We machine small pneumatic components and sell them by catalogue to builders of assembly machines. Customers want a ready-to-bolt gripper that loads parts into a crowded station.

Please design an air-driven parallel gripper with two fingers, complete with air fittings and switches.

1. Volume is 500 a year. It sells mid-range: cost matters, but a stopped line costs the customer more.
2. Total jaw travel is 7 mm. It grips parts 9 to 12 mm wide, up to 0.15 kg, from outside, with 60 N at each fingertip at 6 bar.
3. Jaw speed is about 100 mm/s, adjustable separately for opening and closing.
4. Filtered air comes at 6 bar, at most 7, through 5/32 in tube from the host's four-way valve.
5. It bolts by its rear to our plate, 38 wide by 35 mm high, and its body may not overhang that outline. Room above the plate is free. From the plate's centre, seen from the front: 8-32 screws at (14.7, 12.8) and (-14.7, -12.8), 4-40 screws at (16.4, 7.8) and (-9.6, -14.6), 3/32 in dowels 16.9 mm left and right.
6. The grip's middle lies 21 mm left of centre, within 1 mm. Fingertips reach at least 90 mm ahead of the plate. A fixed stop 15 mm wide stands on the centre line from 50 mm ahead.
7. Each gripped side of the part carries a stub 11 mm high. The fingers must hold above and below it and overlap it by 8 mm.
8. The body's front is at most 32 mm ahead of the plate. Overall, without tubes and cables: 85 mm wide when open, 70 mm high.
9. Mass is at most 320 g without tubes and cables.
10. It gives separate 24 V signals for open and closed, on A-coded M12 plugs. Whatever shows the jaw position outside the body survives a 100 N knock.
11. It works indoors, greased at most once a year or every million cycles.
12. Our smallest reamer is 2 mm, and one fitter assembles each gripper by hand.

The designer's answer:

**Force in 32 mm of depth**

The part weighs only 1.5 N, so the 60 N at the fingertips sizes the drive, not the payload. The fingers are long, and their lever tips the jaws in their guide and costs force. I therefore want much more than 60 N at each jaw before friction.

My first thought is two opposed pistons lying across the body, geared by a pinion. Of the 32 mm depth, a jaw channel takes 11, a cover 2.5 and two walls 6. That leaves a 12.5 mm bore: 123 mm² × 0.6 MPa = 74 N a jaw, before any friction. One large piston along the depth does better. The plate is 35 mm high, and a 27 mm bore with a 29 mm seat for its rear plug leaves 3 mm of wall above and below the seat. It pushes with 573 mm² × 0.6 = 344 N and pulls with 325 N, since the 6.35 mm rod takes some area.

A slanted cam turns this into jaw travel. The pull closes the jaws, with 325 / 2 = 162 N for each. At 45 degrees to the bore, with greased steel at a friction of 0.15, the cam would pass on tan(45° − 8.5°) = 0.74 of that, or 120 N. At 35 degrees it passes on tan(55° − 8.5°) = 1.05, or 171 N. For 3.5 mm of jaw travel this takes 5 mm of stroke in both cylinder and channel, and 31.7 mm of depth. A cam at 30 degrees would give more force still, but its 6.1 mm of stroke would need 33.8 mm.

The grip acts 64 mm ahead of the jaws' middle. With the 45 degree cam and fingers 14 mm longer, I estimate 40 to 70 N at the tip after friction in channel, guides and seals, which may fall short. The 35 degree cam lifts the low figure to 40 × 171 / 120 = 57 N. With 26 mm of jaw in the guide and a friction of 0.15 on two faces, each newton of grip costs 0.3 × 64 / 26 = 0.74 N instead of 0.91, which makes it 57 × 1.91 / 1.74 = 63 N. A 12 mm part leaves only 24.8 mm in the guide, and so 61 N. The high figure becomes 110 N in the same way. These are the numbers I trust least. A 20 mm bore would leave 85 × 1.05 / 1.74 = 51 N, which is too little.

**Driver, jaws and what keeps them straight**

The cam driver is a block 16 × 7 × 7.5 mm with a slanted wing above and below. Each wing runs in a slot in one L-shaped jaw. The jaws are one part used twice, the second turned half a turn about the bore. In the 12.5 mm channel, the 7.5 mm driver is its own stop: the floor going back, the cover going forward.

The two wings push sideways in opposite directions, 8.4 mm apart, which twists the driver. Without friction each pushes with 162 / tan 35° = 231 N. Lugs on the wings run in guides in the channel walls and hold it: 231 × 8.4 / 18.7 = 104 N each. That bends their roots to 104 × 4.45 / 5.1 mm³ = 91 MPa, which the steel bears easily. They have 0.05 mm of play and the rod about 0.1, so the lugs take the side load before the rod and its seal.

Jaws and driver are case-hardened 16MnCr5, milled and then ground where they slide. The cover is hardened 42CrMo4, laser-cut and ground flat, because the jaws slide on it.

**The cylinder**

The body is milled from 6061-T6 bar. A casting tool would not pay at 500 a year, and the body's rear, top and front need machining anyway. The bore, the rod seal's groove and the rod hole are finished in one chucking, so they share an axis. Hard anodising gives the jaws a running surface, and the bore is polished for its seal.

To save depth, the rod seal sits in a boss that reaches into a recess in the piston. At both ends of the stroke the piston stays 0.3 mm clear. One 8-32 screw runs through piston and hollow rod into the driver. At 1.9 N m it pulls 1.9 / (0.2 × 0.00417) = 2.3 kN, against 0.4 kN from the piston at 7 bar. Threadlocker fills the gap round it, so the hollow rod needs no seal of its own.

The rear plug is held by a retaining ring. At 7 bar it pushes with 661 mm² × 0.7 = 462 N, or 11 MPa on the groove's 42 mm² shoulder, where 6061-T6 yields at about 275. Lead-ins of 20 degrees let its O-ring pass the seat's mouth and the ring's groove uncut.

**Reaching round the stop**

With the parts 21 mm to the left, two symmetrical fingers cannot work. The left finger runs straight ahead from its jaw. The right one crosses in front of the cover and then runs forward beside the left one. The blades stand 6.5 mm apart closed and 13.5 open, centred 21.35 mm left. The crosspiece ends 42.7 mm ahead of the plate, and the open blade passes the stop by 2.3 mm. A notch 12.7 high and 9.4 deep in each tip clears the stub.

Steel would spring less, but the fingers weigh about 49 g in aluminium and would weigh 138 g in steel. That takes the gripper from 286 to about 375 g. I use 7075-T6, because every grip loads the fingers. The straight one is weakest across its screw holes: at 128 N (my high figure, at 7 bar), 128 × 64 / 38.7 mm³ = 212 MPa, where the alloy yields at about 500. Each finger springs an estimated 0.4 mm at 60 N and 0.73 mm at 110 N, so full force starts at parts 8 mm wide.

Two 8-32 screws and two dowels hold each finger. The dowels are 2 mm, our smallest reamer, and leave 1.75 mm of wall at the finger's rear end. They press into the finger and slip into the jaw with 0.02 mm to spare, so small pitch errors do no harm.

**Air and signals on top**

The two 10-32 ports sit to the left, because the wall above the bore is too thin for the rear one's 5 mm drilling, and the switches need the rest of the top. Each takes a bought meter-out elbow. It leads the tube out to the left. The rear drilling enters a wider part of the cylinder and the front one its floor, so the piston seal crosses neither.

Two bought 4 mm inductive switches sit in clamps that slide in a dovetail track. They watch a steel bar on a pin in the right jaw. Its pad passes 0.4 mm from them; beside the pad the steel facing them is 2.4 mm away, three times their range. The pad covers one switch's axis for the first 1.15 mm of jaw travel and the other's for the last 1.15 mm. Keys under the bar run in a keyway and keep it square. Three-core cables lead to one field-wired and one moulded M12 plug.

The body also has a label recess and a spare 8-32 thread in its left side.

**Putting it together**

The rod seal and rod go in from the rear. Both jaws are hung on the driver and lowered into the channel, greased, and the cover closes it. Then come piston, screw, plug seal, plug and ring. Pin, bar, clamps, switches, flow controls and fingers follow from outside, all with hand tools. For greasing, the offset finger comes off first, since it crosses the cover.

**Check against the request**

- Travel 7 mm: met, 3.5 each side.
- Grip 60 N: to be tested. I estimate 61 to 110 N, so the low figure has only 1 N to spare; if it falls short, jaws and cam need a low-friction coating. At the high one, the straight finger's screw holes must also last millions of grips, which is to be tested too. My 212 MPa leaves out fatigue and the notch at their edges; that sum must come before release, and a thicker finger if it fails.
- Payload 0.15 kg: met. Even 40 N a finger at a friction of 0.15 holds 12 N.
- Parts 9 to 12 mm: met if the spring estimate holds; the range is 8 to 13.
- Speed: to be tested. With the 35 degree cam the piston runs at 100 / tan 35° = 143 mm/s, and 573 mm² × 143 mm/s is 82 cm³/s through 1.6 mm drillings. Each direction has its own needle.
- Air supply and tube: met, with valves rated for 10 bar and made for 5/32 in tube.
- Plate: the holes match. Body and cover fill its 38 × 35 mm exactly, so both need minus tolerances, anodising and nickel included.
- Part position, stop and stub: met. The fingers start 16.7 mm ahead of the plate and reach 16.7 + 74.9 = 91.6 mm.
- Space: met, at 31.7 deep with the 35 degree cam, 75.7 wide open and 61.3 high.
- Mass: about 286 g, met by estimate.
- Signals: met for jaws fully open and fully closed. With a part wider than about 10 mm in the grip, neither switch is on. The user must therefore slide the clamps to suit the widest part, held in the grip: left switch on, right one off. I can't fix their place here, because a 12 mm part stops the jaws at up to (12 − 6.5) / 2 = 2.75 mm, less whatever the fingers spring.
- Knock of 100 N: to be tested, on the clamps too. In the middle of the bar it bends the pin to 100 × 13 / 1.5 mm³ = 870 MPa. The pin's 42CrMo4 is therefore hardened and tempered to 40 HRC, where it yields at about 1100 MPa. At the bar's top edge it is 100 × 16 / 1.5 mm³ = 1070 MPa, too close to that: the pin must get thicker, or the keys be shown to relieve it.
- Greasing interval: to be tested.
- Reamer and hand assembly: met.
- Cost: not costed.

Some weak spots stay open. Nothing holds the part if the air fails, so the host's guard must keep hands from under it. You have yet to say whether a part may drop; if not, the closing line needs a piloted check valve. The cam depends on its grease and can jam dry, so the greasing test must cover the full million cycles. Only its countersunk screws centre the cover. The switches reach 12 mm behind the mounting face, above the plate, so that room must stay free.

design.py (build123d, millimetres) builds the pieces and their assembly, and ends with product, the parts list, where each made piece names the folder of its shop programs. Its other words: bodies: what moves as one, the first standing still; joins: how the copies of a body hold; joints: a tree, each at 0 in the pose drawn; flexible: thin and springy; stops: copies that meet at the end of a range; loops: pins that close a linkage; cables: drawn only; order: each copy with the way it comes from, and how far; show: about six seconds of the product at work; stands: false if it is held, hung or bolted down; mounted: what a wall, door or bench holds; along: threaded on before the wire is fixed; hosted: borne by the machine named in part_of; part_of: the larger machine; in_place: wound, tied or threaded where it sits; yearly: how many are made in a year; spec: the ratings, loads, sizes and flows of such a product; drives: what moves each axis; tools: tool points with their payload. Part 1 of 2:

FILE: design.py
"""Pneumatic parallel gripper, 27 mm bore, 7 mm travel, with two forked fingers.

The gripper's own frame: Z runs along the bore from the rear face, X is the jaw travel, Y points to the ports.
It is drawn with its jaws closed.
"""
from collections import namedtuple
from math import cos, pi, radians, sin, tan

from build123d import *


# Unified threads (ASME B1.1): major diameter, pitch, tap drill, clearance hole
Thread = namedtuple("Thread", "d pitch drill clear")
UNC_2 = Thread(2.18, 0.454, 1.75, 2.4)
UNC_4 = Thread(2.84, 0.635, 2.25, 3.0)
UNC_8 = Thread(4.17, 0.794, 3.4, 4.4)
UNF_10 = Thread(4.83, 0.794, 4.1, 5.1)
DRILL_POINT = 140
LEAD_IN = 0.3
SEAL_LEAD = 20  # degrees of a lead-in that an O-ring passes
PLAY = 0.05
COAT = 0.03  # what hard anodising takes off a width

# Socket screws (ASME B18.3): thread, length, head diameter, head height, key
Screw = namedtuple("Screw", "thread length head high key")
FLAT_HEAD_ANGLE = 82
FLAT_HEAD_D, FLAT_HEAD_RIM = 9.12, 8.3  # No. 8: the cone to its sharp corner, and the rim that cuts it off
FLAT_SINK = 9.2  # countersink for it (ASME B18.3), in cover and piston
COVER_SCREW = Screw(UNC_8, 7.94, FLAT_HEAD_D, 0, 2.38)
PISTON_SCREW = Screw(UNC_8, 22.23, FLAT_HEAD_D, 0, 2.38)
FINGER_SCREW = Screw(UNC_8, 11.11, 6.86, 4.17, 3.57)
PINCH_SCREW = Screw(UNC_4, 6.35, 4.65, 2.84, 2.38)
JACK_SCREW = Screw(UNC_2, 3.97, 0, 0, 0.89)
TARGET_SCREW = Screw(UNC_2, 6.35, 0, 0, 0.89)

# Motion
JAW_TRAVEL = 3.5
CAM_ANGLE = 35  # degrees to the bore
CAM_SIN, CAM_COS = sin(radians(CAM_ANGLE)), cos(radians(CAM_ANGLE))
STROKE = JAW_TRAVEL / tan(radians(CAM_ANGLE))

# Body
BODY_W, BODY_H, BODY_L = 38, 35, 29.2
TOP = BODY_H / 2
CHANNEL_W, CHANNEL_L = 15.9, 12.5
FLOOR = BODY_L - CHANNEL_L
STEP_Z, STEP_DROP = 22, 2
UNDERCUT_H, UNDERCUT_DEEP = 0.8, 0.6  # a groove along the foot of the step, and its mate in the cover
RECESS_Z, RECESS_W, RECESS_X, RECESS_DEEP = 18.3, 5.8, -4.5, 0.3
TRACK_Z, TRACK_W, TRACK_DEEP, TRACK_ANGLE, TRACK_X = 12, 6.35, 1.3, 60, -7.8  # dovetail for the clamps
BORE_D, BORE_L = 27, 14.4
SEAT_D, SEAT_L = 29, 3.4
ENTRY_D, ENTRY_L = 28, 4.8  # wider than the piston seal, which so passes the rear air hole untouched
BORE_Z = ENTRY_L + (ENTRY_D - BORE_D) / 2 / tan(radians(SEAL_LEAD))
RING_GROOVE_D, RING_GROOVE_Z, RING_GROOVE_W = 29.9, 0.9, 0.8  # for a light-duty 29 mm internal ring
SEAT_MOUTH, SEAT_THROAT = 29.5, 29.4  # lead-ins for the plug seal (ISO 3601-2), at the rear face and beyond the ring's groove
SEAT_MOUTH_L, SEAT_THROAT_L = ((d - SEAT_D) / 2 / tan(radians(SEAL_LEAD)) for d in (SEAT_MOUTH, SEAT_THROAT))
BOSS_D, BOSS_Z = 13, 11.1
GLAND_D, GLAND_Z, GLAND_W, GLAND_MOUTH = 9.5, 11.8, 2.4, 7.9  # for a 1/4 x 3/8 in U-cup, with a land of 2.5 behind it
ROD_HOLE = 6.47  # a 6.5 reamer, undersize; the rod has twice the play of the driver's lugs, so these take the cam's side thrust
GUIDE_W, GUIDE_Y, GUIDE_Z = 3.4, 10.8, 18.2
PORTS = [(-12.5, 4.8), (-15, 16.4)]  # 10-32 UNF: rear opens, front closes
PORT_TAP, PORT_DRILL = 3.8, 5
AIR_D = 1.6
REAR_AIR_X, REAR_AIR_Y, REAR_AIR_Z = -11.4, 5.8, 4.5
# From the front port, slanted toward the axis and swung to the rear, into the floor of the bore beyond the piston seal's travel
FRONT_AIR_Y, FRONT_AIR_L, FRONT_AIR_SLANT, FRONT_AIR_SWING = TOP - 2.4, 10.5, 25, 24
SIDE_HOLE, SIDE_SINK = (10.3, 11.2), 5  # a spare 8-32 UNC thread in the left face
SIDE_TAP, SIDE_DRILL = 3.6, 4.8  # blind, and clear of the air passages
MOUNT_HOLES = [(14.7, 12.8), (-14.7, -12.8)]  # 8-32 UNC to the host
MOUNT_TAP, MOUNT_DRILL = 6.5, 7.8
SMALL_HOLES = [(16.4, 7.8), (-9.6, -14.6)]  # 4-40 UNC
SMALL_TAP, SMALL_DRILL = 5, 6.2
HOST_DOWEL_D, HOST_DOWEL_X, HOST_DOWEL_DEEP = 2.38, 16.9, 3.5  # 3/32 in dowels of the host

# Cover
COVER_T = 2.5
COVER_PITCH = (26.8, 22.4)
COVER_HOLE, COVER_RELIEF = 5.3, 5.1  # the heads' cones pass the cover, and the mouths of the body's threads clear them
COVER_TAP, COVER_DRILL = 5.8, 7.1  # the upper right hole ends short of the slot of the target pin
COVER_HOLES = [(sx * COVER_PITCH[0] / 2, sy * COVER_PITCH[1] / 2) for sx, sy in ((1, 1), (-1, 1), (-1, -1), (1, -1))]

# Cam driver, its rear face on Z = 0
DRIVER_W, DRIVER_T = 16, 7
DRIVER_L = CHANNEL_L - STROKE
WING_W, WING_Y = 5, 4.9
LUG_D, LUG_FLATS, LUG_Y = 3.8, GUIDE_W - PLAY - COAT, GUIDE_Y - 0.1
ROOT_R = 0.38  # at the foot of each lug, and in the corners of the jaws' slots

# Jaw; its middle plane is Z = 0, and X = 0 is the bore's axis when closed
JAW_END, JAW_HEEL, JAW_TIP = 24.6, 9, -8.5
JAW_H, JAW_L = CHANNEL_W - PLAY - COAT, CHANNEL_L - PLAY
JAW_Z = FLOOR + CHANNEL_L / 2
ARM_Y, ARM_ROOT_R = (DRIVER_T + PLAY) / 2, 0.76  # the two arms hold the driver upright
SLOT_W, SLOT_Y = WING_W + PLAY, WING_Y + 0.4
SLOT_X = -JAW_TRAVEL / 2
WINDOW_W = LUG_D + 0.3
FINGER_PITCH, FINGER_TAP, FINGER_DRILL = 8.9, 7.7, 9
DOWEL_D, DOWEL_L = 2, 6
DOWEL_PITCH, DOWEL_VENT, DOWEL_PILOT, DOWEL_LEAD = 7, 1.6, 1.8, 0.15
DOWEL_SEAT, DOWEL_SEAT_DRILL = 3, 3.6  # H7 in the finger, closed 0.01 by the anodising: the dowel presses in 0.002 to 0.018 tight
DOWEL_SLIP, DOWEL_REAM, DOWEL_DRILL = DOWEL_D + 0.03, 3.6, 4.2  # an oversize reamer in the jaw: its play takes up 0.02 of error in the pitch
PIN_X, PIN_Z = 11.3, 19.2
PIN_SEAT, PIN_TAP, PIN_DRILL = 3, 7.8, 8.6  # the seat takes a knock off the pin's thread

# Piston, rod and bore plug, with Z as in the body
PISTON_D, PISTON_Z, PISTON_L, PISTON_EDGE = BORE_D - 0.4, 5.5, 3.6, 0.2  # it floats on its seal; only the rod and the driver guide it
PISTON_BACK_D, PISTON_BACK_Z = 22, 3.9
PISTON_HUB_D, PISTON_HUB_Z = 14, 1.8  # so far back that the screw's tip stays behind the driver's front face
PISTON_RECESS_D, PISTON_WEB_Z = 14, 5.8
PISTON_GROOVE_D, PISTON_GROOVE_W = 24, 2.15
PISTON_RING_D, PISTON_CORD = 23.52, 1.78  # O-ring AS568-021, squeezed 16%
ROD_SEAT_D, ROD_Z = 6.4, 5.1  # the pilot in the piston, and its floor
ROD_D, ROD_BORE, SPIGOT_D, SPIGOT_L = ROD_SEAT_D - PLAY, 4.3, 5.45, 1.3
COUNTERBORE_D, COUNTERBORE_L, ROD_CHAMFER = SPIGOT_D + 0.15, 1.5, 0.15  # the spigot's end takes the screw's preload
ROD_L, ROD_CONE = FLOOR + COUNTERBORE_L - SPIGOT_L - ROD_Z, (ROD_D - SPIGOT_D) / 2
RING_T, RING_WALL, RING_GAP = 0.64, 2.24, 4
PLUG_D, PLUG_Z, PLUG_FLANGE = SEAT_D - 0.1, RING_GROOVE_Z + RING_T, 0.7  # the rim reaches the end of the seat's lead-in, which centres it
PLUG_FACE_D, PLUG_FACE_Z = 21, 0.2
PLUG_STEP_D, PLUG_END, PLUG_NOSE = 27.4, 3.6, 0.6  # the nose leads into the O-ring, which is laid in the body first
PLUG_RECESS_D, PLUG_RECESS_Z = 16, 1.5
PLUG_CORD = 1

# Fingers; the rear end is Z = 0
FINGER_L, FINGER_H, BLADE_T = 74.9, 19.05, 4.76
FORK_W, FORK_DEEP, FORK_R, TIP_CHAMFER = 12.7, 9.4, 2, 2.4
FOOT_T, CROSS_AT, CROSS_T, BEND = 6.35, 19.6, 6.35, 6.35
CLOSED_GAP = 6.5
BLADE_X = CLOSED_GAP - 2 * JAW_END
HOLES_Z = JAW_Z - FLOOR

# Switch clamps; the switch's axis is X = 0, the underside Y = 0
SWITCH_D, SWITCH_L, SWITCH_GAP, SWITCH_LAMP = 4, 27, 0.4, 15
SWITCH_X = (6.35, 12.75)
CLAMP_NOSE, CLAMP_TAIL, CLAMP_W, CLAMP_H = 2.2, 11.6, 6.35, 6.35
CLAMP_LIFT = 0.2  # the jack screw lifts the foot into the dovetail; slackened, the clamp slides to set the switch point
SEAT_Y, MOUTH_W = 3.1, 2.4
SLIT_Y, SLIT_W, SLIT_END = 3.8, 1.6, 10.1
JACK_X, PINCH_X = 3.7, 7.4
FOOT_H = TRACK_DEEP + CLAMP_LIFT - 0.25
FOOT_NECK = TRACK_W - 2 * (TRACK_DEEP + CLAMP_LIFT) / tan(radians(TRACK_ANGLE))
FOOT_W = FOOT_NECK + 2 * FOOT_H / tan(radians(TRACK_ANGLE))
SWITCH_Y, SWITCH_Z = TOP + CLAMP_LIFT + SEAT_Y, TRACK_Z + CLAMP_W / 2  # the sensing faces lie flush with the clamps
SWITCH_RANGE = 0.8

# Target; X and Z from the pin's axis
BAR_L, BAR_W, BAR_H, BAR_Y = 16, 4.76, 6, TOP + 0.4
# One pad stands before the left switch when closed and before the right one when open; beside it the bar is cut back to three times their range
PAD_W, PAD_H, PAD_R = 5.2, 5.3, 1.25
PAD_X, PAD_Z = (sum(SWITCH_X) - JAW_TRAVEL) / 2 - PIN_X, SWITCH_Z + SWITCH_GAP - PIN_Z
RELIEF_Z = SWITCH_Z + 3 * SWITCH_RANGE - PIN_Z
LOCK_Z = 0.35  # the set screw lies midway between the relief and the front face; its tip still covers the pin's crown
KEY_W, KEY_H, KEY_FROM, KEY_TO = 3.1, 1.8, 2.4, 6  # a key each side of the pin runs in the body's keyway and keeps the bar square
KEYWAY_W, KEYWAY_DEEP, KEYWAY_X = KEY_W + 0.3, 1.6, PIN_X - KEY_TO - 0.3
PIN_D, PIN_HOLE, PIN_THREAD_L, PIN_L = 2.48, 2.5, 4, 18.3
PIN_NECK_D, PIN_NECK_L, PIN_KEY, PIN_KEY_DEEP = 1.6, 1.5, 1.27, 1.5
PIN_PILOT, PIN_PILOT_DEEP, PIN_CHAMFER = 1.3, 2.5, 0.2
PIN_Y = JAW_H / 2 - PIN_SEAT
COLLAR_D, COLLAR_FROM, COLLAR_TO = 3, PIN_SEAT + 0.5, BAR_Y - PIN_Y  # the bar stands on it

# Flow controls; the seat is Z = 0, the tube comes from -X
TUBE_D = 3.97  # 5/32 in
VALVE_THREAD_L, GASKET_D, GASKET_T, FLANGE_TOP = 3, 7.6, 0.4, 1
STEM_D, STEM_AF, STEM_HEX_Z, STEM_TOP, STEM_BORE = 6, 5.5, 14.5, 16.4, 2
ELBOW_D, ELBOW_TOP, ELBOW_AXIS = 9.2, 11.3, 7.6
ELBOW_SWING = -3
NECK_D, BARREL_D, BARREL_FROM, BARREL_TO = 6.4, 8.4, 6.8, 15
RELEASE_D, RELEASE_T, RELEASE_AT, RELEASE_SLEEVE, RELEASE_BARB, RELEASE_IN = 7.8, 1.1, 16, 5.4, 6.2, 12
NEEDLE_THREAD = Thread(3, 0.35, 2.65, 3.2)  # M3 fine
NEEDLE_D, NEEDLE_Z, KNOB_D, KNOB_Z, KNOB_H = NEEDLE_THREAD.d, 9.5, 5.9, 21.6, 4.7
LOCK_NUT_D, LOCK_NUT_T, LOCK_NUT_Z = 6.6, 1.3, (18.7, 20.1)

# Cables and M12 x 1 plugs (IEC 61076-2-101, A-coded); the cable enters at Z = 0
CABLE_D = 3
M12_FINE = Thread(12, 1, 11, 13)
M12_THREAD_L, M12_BORE, M12_PIN_CIRCLE = 7.5, 8.4, 5
M12_PIN_3 = 135  # degrees from the key, anticlockwise on the male face; pins 4, 1 and 2 follow, and a 3-pin plug has no pin 2
M12_NECK, M12_SLEEVE, M12_COLLAR = 7, 9.8, 2  # the collar keeps the nut captive
MOULDED_GRIP_L, MOULDED_D, MOULDED_L = 28, 14.5, 43
WIRED_GLAND_D, WIRED_GLAND_L, WIRED_GRIP_L, WIRED_D, WIRED_L, WIRED_FLATS = 16.5, 16, 40, 20.5, 53.5, 17
MARKER_D, MARKER_L, MARKER_FLAG, MARKER_FILM = 3.5, 20, 8, 0.3

ON_BASE = (Align.CENTER, Align.CENTER, Align.MIN)
HANGING = (Align.CENTER, Align.CENTER, Align.MAX)


def turned(profile):
    """A solid of revolution about Z from (diameter, z) corners."""
    with BuildPart() as solid:
        with BuildSketch(Plane.XZ):
            Polygon(*[(d / 2, z) for d, z in profile], align=None)
        revolve(axis=Axis.Z)
    return solid.part


def point(d):
    """Length of a drill's point."""
    return d / 2 / tan(radians(DRILL_POINT / 2))


def drilled(d, depth):
    """The room of a blind hole that runs down from Z = 0."""
    return turned([(0, 0), (d, 0), (d, -depth), (0, -depth - point(d))])


def tapped(thread, depth, drill_depth):
    """The room of a blind tapped hole with its countersink."""
    return turned([(0, 0), (thread.d + LEAD_IN, 0), (thread.d, -LEAD_IN / 2), (thread.d, -depth), (thread.drill, -depth),
                   (thread.drill, -drill_depth), (0, -drill_depth - point(thread.drill))])


def reamed(d, depth, pilot, drill_depth, lead=LEAD_IN):
    """The room of a blind dowel hole with its lead-in."""
    return turned([(0, 0), (d + 2 * lead, 0), (d, -lead), (d, -depth), (pilot, -depth), (pilot, -drill_depth), (0, -drill_depth - point(pilot))])


def sink_depth(outer, inner):
    """Depth of a flat head's cone between two diameters."""
    return (outer - inner) / 2 / tan(radians(FLAT_HEAD_ANGLE / 2))


def facing(origin, normal):
    return Plane(origin, z_dir=normal).location


def level(y):
    """The plane at height y whose own x and y are X and Z; its normal points to -Y."""
    return Plane.XZ.offset(-y)


FRONT_AIR = Pos(PORTS[1][0], FRONT_AIR_Y, PORTS[1][1]) * Rot(0, FRONT_AIR_SWING, 0) * Rot(0, 0, FRONT_AIR_SLANT) * Rot(-90, 0, 0)


def make_body():
    with BuildPart() as body:
        Box(BODY_W, BODY_H, BODY_L, align=ON_BASE)
        # Jaw channel, guides for the driver's lugs, step ahead of the top face
        with BuildSketch(Plane.XY.offset(FLOOR)):
            Rectangle(BODY_W, CHANNEL_W)
        extrude(amount=CHANNEL_L, mode=Mode.SUBTRACT)
        with BuildSketch(Plane.XY.offset(GUIDE_Z)):
            SlotCenterToCenter(2 * GUIDE_Y, GUIDE_W, rotation=90)
        extrude(amount=CHANNEL_L, mode=Mode.SUBTRACT)
        with Locations((0, TOP - STEP_DROP / 2, STEP_Z)):
            Box(BODY_W, STEP_DROP, BODY_L - STEP_Z, align=ON_BASE, mode=Mode.SUBTRACT)
        with Locations((0, TOP - STEP_DROP + UNDERCUT_H / 2, STEP_Z)):
            Box(BODY_W, UNDERCUT_H, UNDERCUT_DEEP, align=HANGING, mode=Mode.SUBTRACT)
        # Cylinder: ring groove, plug seat with its lead-ins, entry and lead-in, bore, boss with the rod seal's gland, rod hole
        groove_end, gland_end = RING_GROOVE_Z + RING_GROOVE_W, GLAND_Z + GLAND_W
        add(turned([(0, 0), (SEAT_MOUTH, 0), (SEAT_D, SEAT_MOUTH_L), (SEAT_D, RING_GROOVE_Z), (RING_GROOVE_D, RING_GROOVE_Z),
                    (RING_GROOVE_D, groove_end), (SEAT_THROAT, groove_end), (SEAT_D, groove_end + SEAT_THROAT_L), (SEAT_D, SEAT_L),
                    (ENTRY_D, SEAT_L), (ENTRY_D, ENTRY_L), (BORE_D, BORE_Z),
                    (BORE_D, BORE_L), (BOSS_D, BORE_L), (BOSS_D, BOSS_Z), (GLAND_MOUTH + 2 * LEAD_IN, BOSS_Z), (GLAND_MOUTH, BOSS_Z + LEAD_IN),
                    (GLAND_MOUTH, GLAND_Z), (GLAND_D, GLAND_Z), (GLAND_D, gland_end), (ROD_HOLE, gland_end), (ROD_HOLE, FLOOR), (0, FLOOR)]), mode=Mode.SUBTRACT)
        # Rear face: threads and dowel holes for the host
        with Locations(*[facing((x, y, 0), (0, 0, -1)) for x, y in MOUNT_HOLES]):
            add(tapped(UNC_8, MOUNT_TAP, MOUNT_DRILL), mode=Mode.SUBTRACT)
        with Locations(*[facing((x, y, 0), (0, 0, -1)) for x, y in SMALL_HOLES]):
            add(tapped(UNC_4, SMALL_TAP, SMALL_DRILL), mode=Mode.SUBTRACT)
        with Locations(*[facing((side * HOST_DOWEL_X, 0, 0), (0, 0, -1)) for side in (1, -1)]):
            add(reamed(HOST_DOWEL_D, HOST_DOWEL_DEEP, UNC_4.drill, HOST_DOWEL_DEEP + 0.6), mode=Mode.SUBTRACT)
        with Locations(*[(x, y, BODY_L) for x, y in COVER_HOLES]):
            add(tapped(UNC_8, COVER_TAP, COVER_DRILL), mode=Mode.SUBTRACT)
            Cone(0, COVER_RELIEF / 2, COVER_RELIEF / 2, align=HANGING, mode=Mode.SUBTRACT)
        # Top face: dovetail track, label recess, keyway for the target bar, slot for its pin
        mouth = TRACK_W - 2 * TRACK_DEEP / tan(radians(TRACK_ANGLE))
        for y, width in ((TOP - TRACK_DEEP, TRACK_W), (TOP, mouth)):
            with BuildSketch(level(y)):
                SlotCenterPoint((BODY_W / 2, TRACK_Z), (TRACK_X, TRACK_Z), width)
        loft(mode=Mode.SUBTRACT)
        with BuildSketch(level(TOP)):
            SlotCenterPoint((BODY_W / 2, RECESS_Z), (RECESS_X, RECESS_Z), RECESS_W)
        extrude(amount=RECESS_DEEP, mode=Mode.SUBTRACT)
        with BuildSketch(level(TOP)):
            SlotCenterPoint((BODY_W / 2, PIN_Z), (KEYWAY_X, PIN_Z), KEYWAY_W)
        extrude(amount=KEYWAY_DEEP, mode=Mode.SUBTRACT)
        with BuildSketch(level(TOP)):
            SlotCenterPoint((PIN_X + JAW_TRAVEL / 2, PIN_Z), (PIN_X, PIN_Z), KEYWAY_W)
        extrude(amount=TOP, mode=Mode.SUBTRACT)
        # Air: the rear port is drilled down behind the piston; the front port at a slant to the rod side
        with Locations(*[facing((x, TOP, z), (0, 1, 0)) for x, z in PORTS]):
            add(tapped(UNF_10, PORT_TAP, PORT_DRILL), mode=Mode.SUBTRACT)
        with Locations(facing((REAR_AIR_X, TOP, REAR_AIR_Z), (0, 1, 0))):
            add(drilled(AIR_D, TOP - REAR_AIR_Y), mode=Mode.SUBTRACT)
        with Locations(FRONT_AIR):
            add(drilled(AIR_D, FRONT_AIR_L), mode=Mode.SUBTRACT)
        with Locations(facing((-BODY_W / 2, *SIDE_HOLE), (-1, 0, 0))):
            add(tapped(UNC_8, SIDE_TAP, SIDE_DRILL), mode=Mode.SUBTRACT)
            Cone(0, SIDE_SINK / 2, SIDE_SINK / 2, align=HANGING, mode=Mode.SUBTRACT)
    return body.part


def make_cover():
    with BuildPart() as cover:
        Box(BODY_W, BODY_H, COVER_T, align=ON_BASE)
        with Locations(*[(x, y, COVER_T) for x, y in COVER_HOLES]):
            CounterSinkHole(COVER_HOLE / 2, FLAT_SINK / 2, counter_sink_angle=FLAT_HEAD_ANGLE)
        with Locations((0, TOP - STEP_DROP + UNDERCUT_H / 2, 0)):
            Box(BODY_W, UNDERCUT_H, UNDERCUT_DEEP, align=ON_BASE, mode=Mode.SUBTRACT)
    return cover.part


def make_jaw():
    with BuildPart() as jaw:
        with BuildSketch() as outline:
            Polygon((JAW_TIP, JAW_H / 2), (JAW_TIP, ARM_Y), (JAW_HEEL, ARM_Y), (JAW_HEEL, -JAW_H / 2), (JAW_END, -JAW_H / 2), (JAW_END, JAW_H / 2), align=None)
            fillet(outline.vertices().sort_by_distance((JAW_HEEL, ARM_Y, 0))[0], ARM_ROOT_R)
        extrude(amount=JAW_L / 2, both=True)
        chamfer(jaw.edges().filter_by(Axis.X).group_by(Edge.length)[-1] + jaw.edges().filter_by(Axis.X).group_by(Axis.Y)[0], LEAD_IN)
        # Cam slot for the wing, window for its lug
        with BuildSketch(Plane((SLOT_X, SLOT_Y, 0), x_dir=(CAM_COS, 0, CAM_SIN), z_dir=(-CAM_SIN, 0, CAM_COS))):
            RectangleRounded(SLOT_W, SLOT_Y - ARM_Y + 1, ROOT_R, align=(Align.CENTER, Align.MAX))
        extrude(amount=JAW_L, both=True, mode=Mode.SUBTRACT)
        with BuildSketch(level(JAW_H / 2)):
            SlotCenterPoint((SLOT_X, 0), (0, -STROKE / 2), WINDOW_W)
        extrude(amount=JAW_H / 2 - SLOT_Y, mode=Mode.SUBTRACT)
        # Finger face: two 8-32 UNC threads and two dowel holes
        with Locations(*[facing((JAW_END, side * FINGER_PITCH / 2, 0), (1, 0, 0)) for side in (1, -1)]):
            add(tapped(UNC_8, FINGER_TAP, FINGER_DRILL), mode=Mode.SUBTRACT)
        with Locations(*[facing((JAW_END, 0, side * DOWEL_PITCH / 2), (1, 0, 0)) for side in (1, -1)]):
            add(reamed(DOWEL_SLIP, DOWEL_REAM, DOWEL_PILOT, DOWEL_DRILL, DOWEL_LEAD), mode=Mode.SUBTRACT)
        # Seat and thread for the target pin
        with Locations(facing((PIN_X, JAW_H / 2, PIN_Z - JAW_Z), (0, 1, 0))):
            add(tapped(UNC_2, PIN_TAP, PIN_DRILL), mode=Mode.SUBTRACT)
            Cylinder(PIN_HOLE / 2, PIN_SEAT, align=HANGING, mode=Mode.SUBTRACT)
    return jaw.part


def make_driver():
    with BuildPart() as wing:
        with BuildSketch(level(WING_Y)):
            with Locations((0, DRIVER_L / 2)):
                Rectangle(2 * DRIVER_W, WING_W, rotation=CAM_ANGLE + 90)
                Rectangle(DRIVER_W, DRIVER_L, mode=Mode.INTERSECT)
        extrude(amount=WING_Y)
        with BuildSketch(level(LUG_Y)):
            with Locations((0, DRIVER_L / 2)):
                Circle(LUG_D / 2)
                Rectangle(LUG_FLATS, LUG_D, mode=Mode.INTERSECT)
        extrude(amount=LUG_Y - WING_Y)
        fillet(wing.faces().filter_by(Plane.XZ).sort_by(Axis.Y)[1].inner_wires()[0].edges(), ROOT_R)
    with BuildPart() as driver:
        Box(DRIVER_W, DRIVER_T, DRIVER_L, align=ON_BASE)
        with PolarLocations(0, 2):
            add(wing.part)
        # Counterbore for the rod's spigot, thread for the piston screw
        add(turned([(0, 0), (COUNTERBORE_D + 2 * LEAD_IN, 0), (COUNTERBORE_D, LEAD_IN), (COUNTERBORE_D, COUNTERBORE_L),
                    (UNC_8.d, COUNTERBORE_L), (UNC_8.d, DRIVER_L), (0, DRIVER_L)]), mode=Mode.SUBTRACT)
    return driver.part


def make_rod():
    """Its ground end seals on the floor of its pilot in the piston; the spigot and its cone lead through the rod seal."""
    with BuildPart() as rod:
        Cylinder(ROD_D / 2, ROD_L, align=ON_BASE)
        chamfer(rod.edges().sort_by(Axis.Z)[-1], ROD_CONE)
        with Locations((0, 0, ROD_L)):
            Cylinder(SPIGOT_D / 2, SPIGOT_L, align=ON_BASE)
        chamfer([rod.edges().sort_by(Axis.Z)[end] for end in (0, -1)], ROD_CHAMFER)
        with Locations((0, 0, ROD_L + SPIGOT_L)):
            Hole(ROD_BORE / 2)
    return rod.part


def make_piston():
    front, middle = PISTON_Z + PISTON_L, PISTON_Z + PISTON_L / 2
    with BuildPart() as piston:
        with Locations((0, 0, PISTON_Z)):
            Cylinder(PISTON_D / 2, PISTON_L, align=ON_BASE)
        chamfer(piston.edges().filter_by(GeomType.CIRCLE), PISTON_EDGE)
        for d, start in ((PISTON_BACK_D, PISTON_BACK_Z), (PISTON_HUB_D, PISTON_HUB_Z)):
            with Locations((0, 0, start)):
                Cylinder(d / 2, PISTON_Z - start, align=ON_BASE)
        with BuildSketch(Plane.XY.offset(middle)):
            Circle(BORE_D / 2)
            Circle(PISTON_GROOVE_D / 2, mode=Mode.SUBTRACT)
        extrude(amount=PISTON_GROOVE_W / 2, both=True, mode=Mode.SUBTRACT)
        # Recess for the body's boss, pilot for the rod
        add(turned([(0, front), (PISTON_RECESS_D, front), (PISTON_RECESS_D, PISTON_WEB_Z), (ROD_SEAT_D + 2 * LEAD_IN, PISTON_WEB_Z),
                    (ROD_SEAT_D, PISTON_WEB_Z - LEAD_IN), (ROD_SEAT_D, ROD_Z), (0, ROD_Z)]), mode=Mode.SUBTRACT)
        with Locations(facing((0, 0, PISTON_HUB_Z), (0, 0, -1))):
            CounterSinkHole(ROD_BORE / 2, FLAT_SINK / 2, counter_sink_angle=FLAT_HEAD_ANGLE)
    return piston.part


def make_bore_plug():
    with BuildPart() as plug:
        for d, start, end in ((PLUG_FACE_D, PLUG_FACE_Z, PLUG_Z), (PLUG_D, PLUG_Z, PLUG_Z + PLUG_FLANGE), (PLUG_STEP_D, PLUG_Z + PLUG_FLANGE, PLUG_END - PLUG_NOSE)):
            with Locations((0, 0, start)):
                Cylinder(d / 2, end - start, align=ON_BASE)
        chamfer(plug.edges().sort_by(Axis.Z)[0], LEAD_IN)
        with Locations((0, 0, PLUG_END)):
            Cone(PLUG_STEP_D / 2, PLUG_STEP_D / 2 - PLUG_NOSE * tan(radians(SEAL_LEAD)), PLUG_NOSE, align=HANGING)
            Cylinder(PLUG_RECESS_D / 2, PLUG_END - PLUG_RECESS_Z, align=HANGING, mode=Mode.SUBTRACT)
    return plug.part


def finger_cuts():
    """The fork and the holes, the same in both fingers, seen along X."""
    with BuildSketch(Plane.YZ) as cuts:
        with Locations((0, FINGER_L)):
            RectangleRounded(FORK_W, 2 * FORK_DEEP, FORK_R)
        with Locations((0, HOLES_Z)):
            with GridLocations(FINGER_PITCH, 0, 2, 1):
                Circle(UNC_8.clear / 2)
            with GridLocations(0, DOWEL_PITCH, 1, 2):
                Circle(DOWEL_VENT / 2)
    return cuts.sketch


def dowel_seats():
    """The dowel holes of a finger are reamed part of the way, from the jaw's side."""
    with BuildPart() as seats:
        with Locations(*[facing((0, 0, HOLES_Z + side * DOWEL_PITCH / 2), (-1, 0, 0)) for side in (1, -1)]):
            add(reamed(DOWEL_D, DOWEL_SEAT, DOWEL_PILOT, DOWEL_SEAT_DRILL, DOWEL_LEAD))
    return seats.part


def make_straight_finger():
    """X = 0 lies on the jaw."""
    with BuildPart() as finger:
        with BuildSketch(Plane.XZ):
            Polygon((0, 0), (BLADE_T, 0), (BLADE_T, FINGER_L - TIP_CHAMFER), (BLADE_T - TIP_CHAMFER, FINGER_L), (0, FINGER_L), align=None)
        extrude(amount=FINGER_H / 2, both=True)
        extrude(finger_cuts(), amount=BLADE_T, both=True, mode=Mode.SUBTRACT)
        add(dowel_seats(), mode=Mode.SUBTRACT)
    return finger.part


# The offset finger from above, as (x, z, radius): foot, crosspiece, blade
OFFSET_OUTLINE = [(0, 0, 0), (FOOT_T, 0, 0), (FOOT_T, CROSS_AT + CROSS_T - BEND, 0), (FOOT_T - BEND, CROSS_AT + CROSS_T, 0),
                  (BLADE_X + BLADE_T, CROSS_AT + CROSS_T, BEND), (BLADE_X + BLADE_T, FINGER_L - TIP_CHAMFER, 0),
                  (BLADE_X + BLADE_T - TIP_CHAMFER, FINGER_L, 0), (BLADE_X, FINGER_L, 0), (BLADE_X, CROSS_AT + BEND, 0),
                  (BLADE_X + BEND, CROSS_AT, 0), (0, CROSS_AT, BEND)]


def make_offset_finger():
    """X = 0 lies on the jaw."""
    with BuildPart() as finger:
        with BuildSketch(Plane.XZ) as outline:
            Polygon(*[(x, z) for x, z, _ in OFFSET_OUTLINE], align=None)
            fillet([outline.vertices().sort_by_distance((x, z, 0))[0] for x, z, r in OFFSET_OUTLINE if r], BEND)
        extrude(amount=FINGER_H / 2, both=True)
        extrude(finger_cuts(), amount=2 * JAW_END, both=True, mode=Mode.SUBTRACT)
        add(dowel_seats(), mode=Mode.SUBTRACT)
    return finger.part


def make_switch_clamp():
    with BuildPart() as clamp:
        with BuildSketch(Plane.YZ.offset(-CLAMP_NOSE)):
            Rectangle(CLAMP_H, CLAMP_W, align=(Align.MIN, Align.CENTER))
            Polygon((0, -FOOT_NECK / 2), (0, FOOT_NECK / 2), (-FOOT_H, FOOT_W / 2), (-FOOT_H, -FOOT_W / 2), align=None)
        extrude(amount=CLAMP_NOSE + CLAMP_TAIL)
        # Seat of the 4 mm switch, its mouth, and the slit that lets the upper leg bend
        with BuildSketch():
            with Locations((0, SEAT_Y)):
                Circle(SWITCH_D / 2)
                Rectangle(CLAMP_NOSE, MOUTH_W, align=(Align.MAX, Align.CENTER))
            SlotCenterPoint((SLIT_END / 2, SLIT_Y), (SLIT_END - SLIT_W / 2, SLIT_Y), SLIT_W)
        extrude(amount=CLAMP_W, both=True, mode=Mode.SUBTRACT)
        # Upper leg: clearance for the jack screw and the pinch screw; lower leg: their threads
        screws = ((JACK_X, UNC_2), (PINCH_X, UNC_4))
        with BuildSketch(level(CLAMP_H)):
            for x, thread in screws:
                with Locations((x, 0)):
                    Circle(thread.clear / 2)
        extrude(amount=CLAMP_H - SLIT_Y, mode=Mode.SUBTRACT)
        with BuildSketch(level(SLIT_Y)):
            for x, thread in screws:
                with Locations((x, 0)):
                    Circle(thread.d / 2)
        extrude(amount=CLAMP_H, mode=Mode.SUBTRACT)
    return clamp.part


def make_target_bar():
    """The pin's axis is Y, the underside Y = 0."""
    with BuildPart() as bar:
        Box(BAR_L, BAR_H, BAR_W, align=(Align.CENTER, Align.MIN, Align.CENTER))
        # Pad for the switches, and the reliefs beside it
        Box(BAR_L, PAD_H, -PAD_Z, align=(Align.CENTER, Align.MIN, Align.MAX))
        with BuildSketch(level(PAD_H)):
            with Locations((PAD_X, RELIEF_Z - BAR_W / 2)):
                with GridLocations(PAD_W + BAR_L, 0, 2, 1):
                    RectangleRounded(BAR_L, BAR_W, PAD_R)
        extrude(amount=PAD_H, mode=Mode.SUBTRACT)
        with BuildSketch(level(0)):
            with GridLocations(KEY_FROM + KEY_TO, 0, 2, 1):
                Rectangle(KEY_TO - KEY_FROM, KEY_W)
        extrude(amount=KEY_H)
        with Locations(facing((0, BAR_H, 0), (0, 1, 0))):
            Hole(PIN_HOLE / 2)
        with Locations(facing((BAR_L / 2, BAR_H / 2, LOCK_Z), (1, 0, 0))):
            Cylinder(UNC_2.d / 2, BAR_L / 2, align=HANGING, mode=Mode.SUBTRACT)
    return bar.part


def make_target_pin():
    """Its shoulder, Z = 0, stands on the floor of the seat in the jaw."""
    with BuildPart() as pin:
        add(turned([(0, -PIN_THREAD_L), (UNC_2.d - 2 * LEAD_IN, -PIN_THREAD_L), (UNC_2.d, LEAD_IN - PIN_THREAD_L), (UNC_2.d, -PIN_NECK_L),
                    (PIN_NECK_D, -PIN_NECK_L), (PIN_NECK_D, 0), (PIN_D, 0), (PIN_D, COLLAR_FROM), (COLLAR_D, COLLAR_FROM),
                    (COLLAR_D, COLLAR_TO), (PIN_D, COLLAR_TO), (PIN_D, PIN_L - PIN_CHAMFER), (PIN_D - 2 * PIN_CHAMFER, PIN_L), (0, PIN_L)]))
        with BuildSketch(Plane.XY.offset(PIN_L)):
            RegularPolygon(PIN_KEY / 2, 6, major_radius=False)
        extrude(amount=-PIN_KEY_DEEP, mode=Mode.SUBTRACT)
        with Locations((0, 0, PIN_L)):
            add(drilled(PIN_PILOT, PIN_PILOT_DEEP), mode=Mode.SUBTRACT)
    return pin.part


def make_screw(screw):
    """A cap, flat-head or set screw; Z = 0 is under a cap's head, and on top of the others."""
    d, tip = screw.thread.d, screw.thread.pitch / 2
    shank = [(0, -screw.length), (d - 2 * tip, -screw.length), (d, tip - screw.length)]
    if screw.high:
        head = [(d, 0), (screw.head, 0), (screw.head, screw.high - LEAD_IN), (screw.head - 2 * LEAD_IN, screw.high)]
    elif screw.head:
        head = [(d, -sink_depth(screw.head, d)), (FLAT_HEAD_RIM, -sink_depth(screw.head, FLAT_HEAD_RIM)), (FLAT_HEAD_RIM, 0)]
    else:
        head = [(d, 0)]
    with BuildPart() as part:
        add(turned(shank + head + [(0, screw.high)]))
        if screw.high:
            with BuildSketch(Plane.XY.offset(2 * LEAD_IN)):
                Circle(screw.head)
                add(knurl(screw.head, 30, 0.1), mode=Mode.SUBTRACT)
            extrude(amount=screw.high, mode=Mode.SUBTRACT)
        with BuildSketch(Plane.XY.offset(screw.high)):
            RegularPolygon(screw.key / 2, 6, major_radius=False)
        extrude(amount=-min(0.65 * screw.key + 0.2, screw.length / 2), mode=Mode.SUBTRACT)
    return part.part


def make_dowel():
    with BuildPart() as dowel:
        Cylinder(DOWEL_D / 2, DOWEL_L, align=ON_BASE)
        chamfer(dowel.edges().filter_by(GeomType.CIRCLE), 0.2)
    return dowel.part


def make_o_ring(bore, cord):
    with BuildPart() as ring:
        Torus((bore + cord) / 2, cord / 2)
    return ring.part


def make_rod_seal():
    """A U-cup with its heel on Z = 0 and its lips toward the bore, drawn at their free spread, squeezed 20%."""
    inner, outer, high, spread = ROD_D + 0.1, GLAND_D - 0.1, GLAND_W - 0.2, 0.5
    middle = (inner + outer) / 2
    return turned([(inner, 0), (outer, 0), (outer + spread, 0.3 - high), (outer - 0.5, -high), (middle + 0.3, -1),
                   (middle - 0.3, -1), (inner + 0.5, -high), (inner - spread, 0.3 - high)])


def make_retaining_ring():
    """One turn of flat wire, with its gap."""
    with BuildPart() as ring:
        with BuildSketch():
            Circle(RING_GROOVE_D / 2)
            Circle(RING_GROOVE_D / 2 - RING_WALL, mode=Mode.SUBTRACT)
        extrude(amount=RING_T)
        with Locations(Rot(0, 0, 70) * Pos(RING_GROOVE_D / 2 - RING_WALL / 2, 0, 0)):
            Box(2 * RING_WALL, RING_GAP, RING_T, align=ON_BASE, mode=Mode.SUBTRACT)
    return ring.part


def knurl(d, ridges, deep):
    """The outline of a straight knurl."""
    with BuildSketch() as outline:
        Circle(d / 2)
        with PolarLocations(d / 2, ridges):
            Rectangle(1.4 * deep, 1.4 * deep, rotation=45, mode=Mode.SUBTRACT)
    return outline.sketch


def make_valve_gasket():
    """Drawn at its free thickness; the stem squeezes it by a fifth."""
    with BuildPart() as gasket:
        with BuildSketch(Plane.XY.offset(GASKET_T / 2)):
            Circle(GASKET_D / 2 - 0.2)
            Circle(UNF_10.d / 2, mode=Mode.SUBTRACT)
        extrude(amount=GASKET_T / 0.8 / 2, both=True)
    return gasket.part


def make_valve_stem():
    with BuildPart() as stem:
        add(turned([(STEM_BORE, -VALVE_THREAD_L), (UNF_10.d - 0.8, -VALVE_THREAD_L), (UNF_10.d, 0.4 - VALVE_THREAD_L), (UNF_10.d, GASKET_T), (GASKET_D, GASKET_T),
                    (GASKET_D, FLANGE_TOP), (STEM_D, FLANGE_TOP), (STEM_D, ELBOW_TOP), (STEM_D + 0.6, ELBOW_TOP), (STEM_D + 0.6, ELBOW_TOP + 0.6),
                    (STEM_AF, ELBOW_TOP + 0.6), (STEM_AF, STEM_TOP - 0.8), (STEM_AF - 1.2, STEM_TOP), (NEEDLE_D, STEM_TOP),
                    (NEEDLE_D, ELBOW_AXIS - 2), (STEM_BORE, ELBOW_AXIS - 2.5)]))
        with BuildSketch(Plane.XY.offset(ELBOW_TOP + 0.6)):
            RegularPolygon(STEM_AF / 2 + 0.05, 6, major_radius=False)
            Circle(NEEDLE_D / 2, mode=Mode.SUBTRACT)
        extrude(amount=STEM_HEX_Z - ELBOW_TOP - 0.6)
        with Locations(facing((0, 0, ELBOW_AXIS), (-1, 0, 0))):
            Cylinder(STEM_BORE / 2, STEM_D, align=ON_BASE, mode=Mode.SUBTRACT)
    return stem.part


def make_valve_elbow():
    with BuildPart() as elbow:
        add(turned([(0, FLANGE_TOP), (ELBOW_D - 1, FLANGE_TOP), (ELBOW_D, FLANGE_TOP + 0.5), (ELBOW_D, ELBOW_TOP - 0.2), (ELBOW_D - 0.4, ELBOW_TOP), (0, ELBOW_TOP)]))
        with Locations(facing((0, 0, ELBOW_AXIS), (-1, 0, 0))):
            add(turned([(0, 0), (NECK_D, 0), (NECK_D, BARREL_FROM - 0.5), (BARREL_D, BARREL_FROM), (BARREL_D, BARREL_TO - 0.3), (BARREL_D - 0.6, BARREL_TO), (0, BARREL_TO)]))
            # Push-in socket for 5/32 in tube
            add(turned([(0, 0), (STEM_BORE, 0), (STEM_BORE, ELBOW_D / 2), (TUBE_D + 0.1, ELBOW_D / 2), (TUBE_D + 0.1, RELEASE_IN - 1),
                        (RELEASE_BARB, RELEASE_IN - 1), (RELEASE_BARB, RELEASE_IN + 1), (RELEASE_SLEEVE, RELEASE_IN + 1), (RELEASE_SLEEVE, BARREL_TO), (0, BARREL_TO)]), mode=Mode.SUBTRACT)
        Cylinder(STEM_D / 2, ELBOW_TOP, align=ON_BASE, mode=Mode.SUBTRACT)
    return elbow.part


def make_release_ring():
    end, bore = RELEASE_AT + RELEASE_T, TUBE_D + 0.15
    return turned([(bore, RELEASE_IN), (RELEASE_SLEEVE, RELEASE_IN), (RELEASE_BARB, RELEASE_IN + 1), (RELEASE_SLEEVE, RELEASE_IN + 1),
                   (RELEASE_SLEEVE, RELEASE_AT), (RELEASE_D, RELEASE_AT), (RELEASE_D, end - 0.25), (RELEASE_D - 0.5, end), (bore + 0.4, end), (bore, end - 0.2)])


def make_valve_needle():
    top = KNOB_Z + KNOB_H
    with BuildPart() as needle:
        add(turned([(0, ELBOW_AXIS - 1), (0.6, ELBOW_AXIS - 1), (1.4, NEEDLE_Z), (NEEDLE_D, NEEDLE_Z), (NEEDLE_D, KNOB_Z), (KNOB_D - 0.5, KNOB_Z),
                    (KNOB_D - 0.5, top - 0.2), (KNOB_D - 0.9, top), (0, top)]))
        extrude(Pos(0, 0, KNOB_Z) * knurl(KNOB_D, 26, 0.2), amount=KNOB_H - 0.4)
        with Locations((0, 0, top)):
            Box(KNOB_D, 0.5, 0.7, align=HANGING, mode=Mode.SUBTRACT)
    return needle.part


def make_lock_nut():
    with BuildPart() as nut:
        extrude(knurl(LOCK_NUT_D, 30, 0.2), amount=LOCK_NUT_T)
        Hole(NEEDLE_D / 2)
    return nut.part


def make_switch():
    """A smooth 4 mm barrel (IEC 60947-5-2); its sensing face is Z = 0."""
    with BuildPart() as switch:
        add(turned([(0, 0), (SWITCH_D - 0.4, 0), (SWITCH_D, -0.2), (SWITCH_D, 1.5 - SWITCH_L), (SWITCH_D - 0.3, 1.2 - SWITCH_L), (SWITCH_D - 0.3, -SWITCH_L), (0, -SWITCH_L)]))
        with Locations(facing((0, SWITCH_D / 2, -SWITCH_LAMP), (0, 1, 0))):
            Cylinder(0.7, 0.3, align=HANGING, mode=Mode.SUBTRACT)
    return switch.part


def contact_carrier(length, contacts):
    """The sleeve inside a male M12 plug's nut, with its pins and its key."""
    floor = length - M12_THREAD_L
    with BuildPart() as carrier:
        add(turned([(0, 0), (M12_NECK, 0), (M12_NECK, M12_COLLAR), (M12_SLEEVE, M12_COLLAR), (M12_SLEEVE, length), (M12_BORE, length), (M12_BORE, floor), (0, floor)]))
        with Locations((0, 0, floor)):
            with PolarLocations(M12_PIN_CIRCLE / 2, contacts, M12_PIN_3, 90 * contacts):
                Cylinder(0.5, 6, align=ON_BASE)
            with Locations((M12_BORE / 2 - 0.3, 0, 0)):
                Box(1.2, 1.4, 7, align=ON_BASE)
    return carrier.part


def make_moulded_plug():
    with BuildPart() as plug:
        add(turned([(0, 0), (8.2, 0), (9.2, 0.5), (9.2, 2.6), (8.2, 2.6), (9.2, 14), (MOULDED_D - 1, 18), (MOULDED_D - 1, MOULDED_GRIP_L), (0, MOULDED_GRIP_L)]))
        # Slots that let the tail bend, staggered about a spine
        for side, first in ((1, 3.6), (-1, 4.7)):
            with Locations(*[(0, side * 3.5, first + 2.2 * k) for k in range(5)]):
                Box(10, 3, 0.6, mode=Mode.SUBTRACT)
        with Locations((0, 0, MOULDED_GRIP_L)):
            add(contact_carrier(MOULDED_L - MOULDED_GRIP_L, 3))
    return plug.part


def make_wired_plug():
    with BuildPart() as plug:
        add(turned([(0, 0), (WIRED_GLAND_D - 1, 0), (WIRED_GLAND_D - 1, WIRED_GLAND_L), (14, WIRED_GLAND_L), (14, WIRED_GLAND_L + 1.5), (17.5, WIRED_GLAND_L + 1.5),
                    (WIRED_D - 1.5, WIRED_GLAND_L + 8), (WIRED_D - 1.5, WIRED_GRIP_L), (0, WIRED_GRIP_L)]))
        fillet(plug.edges().sort_by(Axis.Z)[0], 4.5)
        # Spanner flats, ribbed gland nut and locking ring
        with Locations((0, 0, WIRED_GLAND_L + 6)):
            with GridLocations(WIRED_FLATS + 2, 0, 2, 1):
                Box(2, WIRED_D, 6, mode=Mode.SUBTRACT)
        extrude(Pos(0, 0, 7) * knurl(WIRED_GLAND_D, 12, 0.7), amount=WIRED_GLAND_L - 7)
        extrude(Pos(0, 0, WIRED_GRIP_L - 6) * knurl(WIRED_D, 30, 0.4), amount=6)
        with Locations((0, 0, WIRED_GRIP_L)):
            add(contact_carrier(WIRED_L - WIRED_GRIP_L, 4))
    return plug.part


def make_coupling_nut(d, length):
    """The knurled nut of a male M12 plug."""
    with BuildPart() as nut:
        extrude(knurl(d, 40, 0.25), amount=length - M12_THREAD_L)
        add(turned([(0, 0), (M12_FINE.d, 0), (M12_FINE.d, length - 0.6), (M12_FINE.d - 1.2, length), (0, length)]))
        add(turned([(0, 0), (M12_NECK, 0), (M12_NECK, M12_COLLAR), (M12_SLEEVE, M12_COLLAR), (M12_SLEEVE, length), (0, length)]), mode=Mode.SUBTRACT)
    return nut.part


def make_cable_marker(flag=0):
    """A label wrapped round the cable; its end may stand off as a flag."""
    with BuildPart() as marker:
        Cylinder(MARKER_D / 2, MARKER_L, align=ON_BASE)
        if flag:
            Box(flag, MARKER_FILM, MARKER_L, align=(Align.MIN, Align.CENTER, Align.MIN))
        Hole(CABLE_D / 2)
    return marker.part


GRIPPER = Location((0, 0, TOP), (90, 0, 0))
SIDES = [GRIPPER, GRIPPER * Rot(0, 0, 180)]
FINGER_SEATS = [side * Pos(JAW_END, 0, FLOOR) for side in SIDES]
VALVES = [Location((x, -z, BODY_H), (0, 0, ELBOW_SWING)) for x, z in PORTS]
CLAMPS = [GRIPPER * Location((x, TOP + CLAMP_LIFT, TRACK_Z), (0, turn, 0)) for x, turn in zip(SWITCH_X, (180, 0))]
SWITCHES = [GRIPPER * Pos(x, SWITCH_Y, SWITCH_Z) for x in SWITCH_X]
TARGET = GRIPPER * Pos(PIN_X, BAR_Y, PIN_Z)
UPRIGHT = Rot(-90, 0, 0)
OUTWARD = Rot(0, 90, 0)
MOULDED_PLUG = facing((-57.5, 9, 20.7), (-16, 30, -13))
WIRED_PLUG = facing((80, 93, WIRED_D / 2), (51, -15, 0))
MARKERS = [Plane((6.6, 65, 43), x_dir=(20, -1, -8), z_dir=(1.4, 20, 1)).location, facing((-3.6, 48, 53.6), (-17, 8.5, 11))]


def spot(place, x=0, y=0, z=0):
    """A point of a placed piece, in the product's frame."""
    return [round(v, 3) for v in (place * Pos(x, y, z)).position]


def way(place, sign=1):
    return [round(sign * v, 4) for v in place.z_axis.direction]

if __name__ == "__main__":
    jaw, dowel, clamp, switch = make_jaw(), make_dowel(), make_switch_clamp(), make_switch()
    cover_screw, finger_screw, pinch_screw, jack_screw = map(make_screw, (COVER_SCREW, FINGER_SCREW, PINCH_SCREW, JACK_SCREW))
    gasket, stem, elbow = make_valve_gasket(), make_valve_stem(), make_valve_elbow()
    release, needle, lock_nut = make_release_ring(), make_valve_needle(), make_lock_nut()
    assembly = Compound(children=[
        GRIPPER * make_body(),  # Body-1
        GRIPPER * Pos(0, 0, BODY_L) * make_cover(),  # Jaw cover-1
        *[GRIPPER * Pos(x, y, BODY_L + COVER_T - sink_depth(FLAT_SINK, FLAT_HEAD_D)) * cover_screw for x, y in COVER_HOLES],  # Cover screw
        *[side * Pos(0, 0, JAW_Z) * jaw for side in SIDES],  # Jaw
        GRIPPER * Pos(0, 0, FLOOR) * make_driver(),  # Cam driver-1
        GRIPPER * Pos(0, 0, ROD_Z) * make_rod(),  # Rod-1
        GRIPPER * Pos(0, 0, GLAND_Z + GLAND_W) * make_rod_seal(),  # Rod seal-1
        GRIPPER * make_piston(),  # Piston-1
        GRIPPER * Pos(0, 0, PISTON_Z + PISTON_L / 2) * make_o_ring(PISTON_RING_D, PISTON_CORD),  # Piston seal-1
        GRIPPER * Location((0, 0, PISTON_HUB_Z + sink_depth(FLAT_SINK, FLAT_HEAD_D)), (180, 0, 0)) * make_screw(PISTON_SCREW),  # Piston screw-1
        GRIPPER * make_bore_plug(),  # Bore plug-1
        GRIPPER * Pos(0, 0, (PLUG_Z + PLUG_FLANGE + SEAT_L) / 2) * make_o_ring(BORE_D, PLUG_CORD),  # Plug seal-1
        GRIPPER * Pos(0, 0, RING_GROOVE_Z) * make_retaining_ring(),  # Retaining ring-1
        FINGER_SEATS[0] * make_offset_finger(),  # Offset finger-1
        FINGER_SEATS[1] * make_straight_finger(),  # Straight finger-1
        *[seat * Pos(thick, s * FINGER_PITCH / 2, HOLES_Z) * OUTWARD * finger_screw for seat, thick in zip(FINGER_SEATS, (FOOT_T, BLADE_T)) for s in (1, -1)],  # Finger screw
        *[seat * Pos(DOWEL_SEAT - DOWEL_L, 0, HOLES_Z + s * DOWEL_PITCH / 2) * OUTWARD * dowel for seat in FINGER_SEATS for s in (1, -1)],  # Finger dowel
        GRIPPER * Pos(PIN_X, PIN_Y, PIN_Z) * UPRIGHT * make_target_pin(),  # Target pin-1
        TARGET * make_target_bar(),  # Target bar-1
        TARGET * Pos(PIN_D / 2 + TARGET_SCREW.length, BAR_H / 2, LOCK_Z) * OUTWARD * make_screw(TARGET_SCREW),  # Target screw-1
        *[place * clamp for place in CLAMPS],  # Switch clamp
        *[place * Pos(JACK_X, JACK_SCREW.length - TRACK_DEEP - CLAMP_LIFT, 0) * UPRIGHT * jack_screw for place in CLAMPS],  # Jack screw
        *[place * Pos(PINCH_X, CLAMP_H, 0) * UPRIGHT * pinch_screw for place in CLAMPS],  # Pinch screw
        *[place * switch for place in SWITCHES],  # Proximity switch
        *[place * gasket for place in VALVES],  # Valve gasket
        *[place * stem for place in VALVES],  # Valve stem
        *[place * elbow for place in VALVES],  # Valve elbow
        *[place * Location((0, 0, ELBOW_AXIS), (0, -90, 0)) * release for place in VALVES],  # Release ring
        *[place * Rot(0, 0, turn) * needle for place, turn in zip(VALVES, (-20, 50))],  # Valve needle
        *[place * Pos(0, 0, z) * lock_nut for place, z in zip(VALVES, LOCK_NUT_Z)],  # Lock nut
        WIRED_PLUG * make_wired_plug(),  # Wired plug-1
        WIRED_PLUG * Pos(0, 0, WIRED_GRIP_L) * make_coupling_nut(WIRED_D - 0.5, WIRED_L - WIRED_GRIP_L),  # Wired plug nut-1
        MOULDED_PLUG * make_moulded_plug(),  # Moulded plug-1
        MOULDED_PLUG * Pos(0, 0, MOULDED_GRIP_L) * make_coupling_nut(MOULDED_D, MOULDED_L - MOULDED_GRIP_L),  # Moulded plug nut-1
        MARKERS[0] * make_cable_marker(MARKER_FLAG),  # Cable flag-1
        MARKERS[1] * make_cable_marker(),  # Cable marker-1
    ])


def made(folder, material, finish, **more):
    return {"folder": folder, "material": material, "finish": finish, **more}


def thread(size, male, start, end):
    return {"male": male, "d": size.d, "pitch": size.pitch, "from": list(start), "to": list(end)}


def bought_screw(name, screw):
    start = -sink_depth(screw.head, screw.thread.d) if screw.head and not screw.high else 0
    return {"bought": name, "material": "alloy steel 42CrMo4", "finish": "blackened steel",
            "threads": [thread(screw.thread, True, (0, 0, start), (0, 0, -screw.length))]}


def coupling_thread(length):
    return [thread(M12_FINE, True, (0, 0, length - M12_THREAD_L), (0, 0, length))]


def copies(name, *numbers):
    return [f"{name}-{n}" for n in numbers]


def put(names, direction, travel):
    return {"put": names, "from": direction, "travel": travel}


FLOW_CONTROL = "elbow flow control valve, meter-out, 10-32 UNF to 5/32 in push-in tube, 10 bar"
WIRED_M12 = "M12 plug, male, straight, 4-pin, A-coded, field-wired, 4 A"
MOULDED_M12 = "M12 plug, male, straight, 3-pin, A-coded, moulded on the cable, 4 A"
VALVE_PARTS = ("Valve gasket", "Valve stem", "Valve elbow", "Release ring", "Valve needle", "Lock nut")
FINGER_DOWELS = {"Offset finger-1": copies("Finger dowel", 1, 2), "Straight finger-1": copies("Finger dowel", 3, 4)}
REAR, FRONT, LEFT, RIGHT, ABOVE, BELOW = [0, 1, 0], [0, -1, 0], [-1, 0, 0], [1, 0, 0], [0, 0, 1], [0, 0, -1]
DRIVER_MIDDLE = FLOOR + DRIVER_L / 2
BAR, MOST_BAR = 6, 7  # working and highest pressure
GRIP, MOST_GRIP = 60, 128  # N at each fingertip after friction: asked for at the first pressure, the high estimate at the second
# At 110 N, the high estimate at 6 bar, each finger springs about 0.73, so the full force reaches parts from 8 to 13 wide
KNOCK = 100  # N on the end of the target bar
PUSH = round(BAR / 10 * pi * BORE_D ** 2 / 4)
PULL = round(BAR / 10 * pi * (BORE_D ** 2 - ROD_D ** 2) / 4)

product = {
    "name": "Pneumatic parallel gripper, 27 mm bore, 7 mm travel",
    "yearly": 500,
    "part_of": "assembly machine",
    "stands": False,
    "mounted": ["Body-1"],
    "pieces": {
        "Body": made("body", "aluminium 6061-T6", "#2b2a28 anodised aluminium"),
        "Jaw cover": made("jaw_cover", "alloy steel 42CrMo4", "nickel"),
        "Jaw": made("jaw", "case-hardening steel 16MnCr5", "blackened steel"),
        "Cam driver": made("cam_driver", "case-hardening steel 16MnCr5", "blackened steel"),
        "Rod": made("rod", "stainless steel 420", "stainless steel"),
        "Piston": made("piston", "aluminium 6061-T6", "aluminium"),
        "Bore plug": made("bore_plug", "aluminium 6061-T6", "aluminium"),
        "Straight finger": made("straight_finger", "aluminium 7075-T6", "#4a4042 anodised aluminium"),
        "Offset finger": made("offset_finger", "aluminium 7075-T6", "#4a4042 anodised aluminium"),
        "Switch clamp": made("switch_clamp", "free-cutting steel 11SMnPb30", "nickel"),
        "Target bar": made("target_bar", "free-cutting steel 11SMnPb30", "nickel"),
        "Target pin": made("target_pin", "alloy steel 42CrMo4", "blackened steel", threads=[thread(UNC_2, True, (0, 0, -PIN_NECK_L), (0, 0, -PIN_THREAD_L))]),
        "Cover screw": bought_screw("flat head socket screw 8-32 x 5/16", COVER_SCREW),
        "Piston screw": bought_screw("flat head socket screw 8-32 x 7/8", PISTON_SCREW),
        "Finger screw": bought_screw("socket head cap screw 8-32 x 7/16", FINGER_SCREW),
        "Pinch screw": bought_screw("socket head cap screw 4-40 x 1/4", PINCH_SCREW),
        "Jack screw": bought_screw("socket set screw 2-56 x 5/32", JACK_SCREW),
        "Target screw": bought_screw("socket set screw 2-56 x 1/4", TARGET_SCREW),
        "Finger dowel": {"bought": f"ISO2338 {DOWEL_D}x{DOWEL_L}"},
        "Piston seal": {"bought": f"ORING {PISTON_RING_D}x{PISTON_CORD}", "material": "rubber NBR"},
        "Rod seal": {"bought": "U-cup rod seal 1/4 x 3/8 in, NBR", "material": "rubber NBR", "finish": "black rubber"},
        "Plug seal": {"bought": f"ORING {BORE_D}x{PLUG_CORD}", "material": "rubber NBR"},
        "Retaining ring": {"bought": "internal retaining ring for a 29 mm bore, light duty, single turn", "material": "spring steel", "finish": "steel", "flexible": True},
        "Proximity switch": {"bought": f"inductive proximity switch, 4 mm smooth barrel, flush, PNP, 10 to 30 V DC, 100 mA, range {SWITCH_RANGE} mm", "material": "stainless steel 303", "finish": "stainless steel", "grams": 2},
        "Valve stem": {"bought": FLOW_CONTROL, "material": "brass C360", "finish": "nickel",
                       "threads": [thread(UNF_10, True, (0, 0, 0), (0, 0, -VALVE_THREAD_L)), thread(NEEDLE_THREAD, False, (0, 0, STEM_TOP), (0, 0, ELBOW_TOP))]},
        "Valve gasket": {"bought": FLOW_CONTROL, "material": "rubber NBR", "finish": "black rubber"},
        "Valve elbow": {"bought": FLOW_CONTROL, "material": "PBT-GF30", "finish": "black plastic"},
        "Release ring": {"bought": FLOW_CONTROL, "material": "acetal (POM)", "finish": "#2f8a68 plastic"},
        "Valve needle": {"bought": FLOW_CONTROL, "material": "brass C360", "finish": "nickel", "threads": [thread(NEEDLE_THREAD, True, (0, 0, KNOB_Z), (0, 0, ELBOW_TOP))]},
        "Lock nut": {"bought": FLOW_CONTROL, "material": "brass C360", "finish": "nickel", "threads": [thread(NEEDLE_THREAD, False, (0, 0, LOCK_NUT_T), (0, 0, 0))]},
        "Wired plug": {"bought": WIRED_M12, "material": "PA6", "finish": "black plastic", "grams": 13},
        "Wired plug nut": {"bought": WIRED_M12, "material": "brass C360", "finish": "nickel", "grams": 9, "hosted": True, "threads": coupling_thread(WIRED_L - WIRED_GRIP_L)},
        "Moulded plug": {"bought": MOULDED_M12, "material": "PVC", "finish": "black plastic", "grams": 5},
        "Moulded plug nut": {"bought": MOULDED_M12, "material": "brass C360", "finish": "nickel", "grams": 6, "hosted": True, "threads": coupling_thread(MOULDED_L - MOULDED_GRIP_L)},
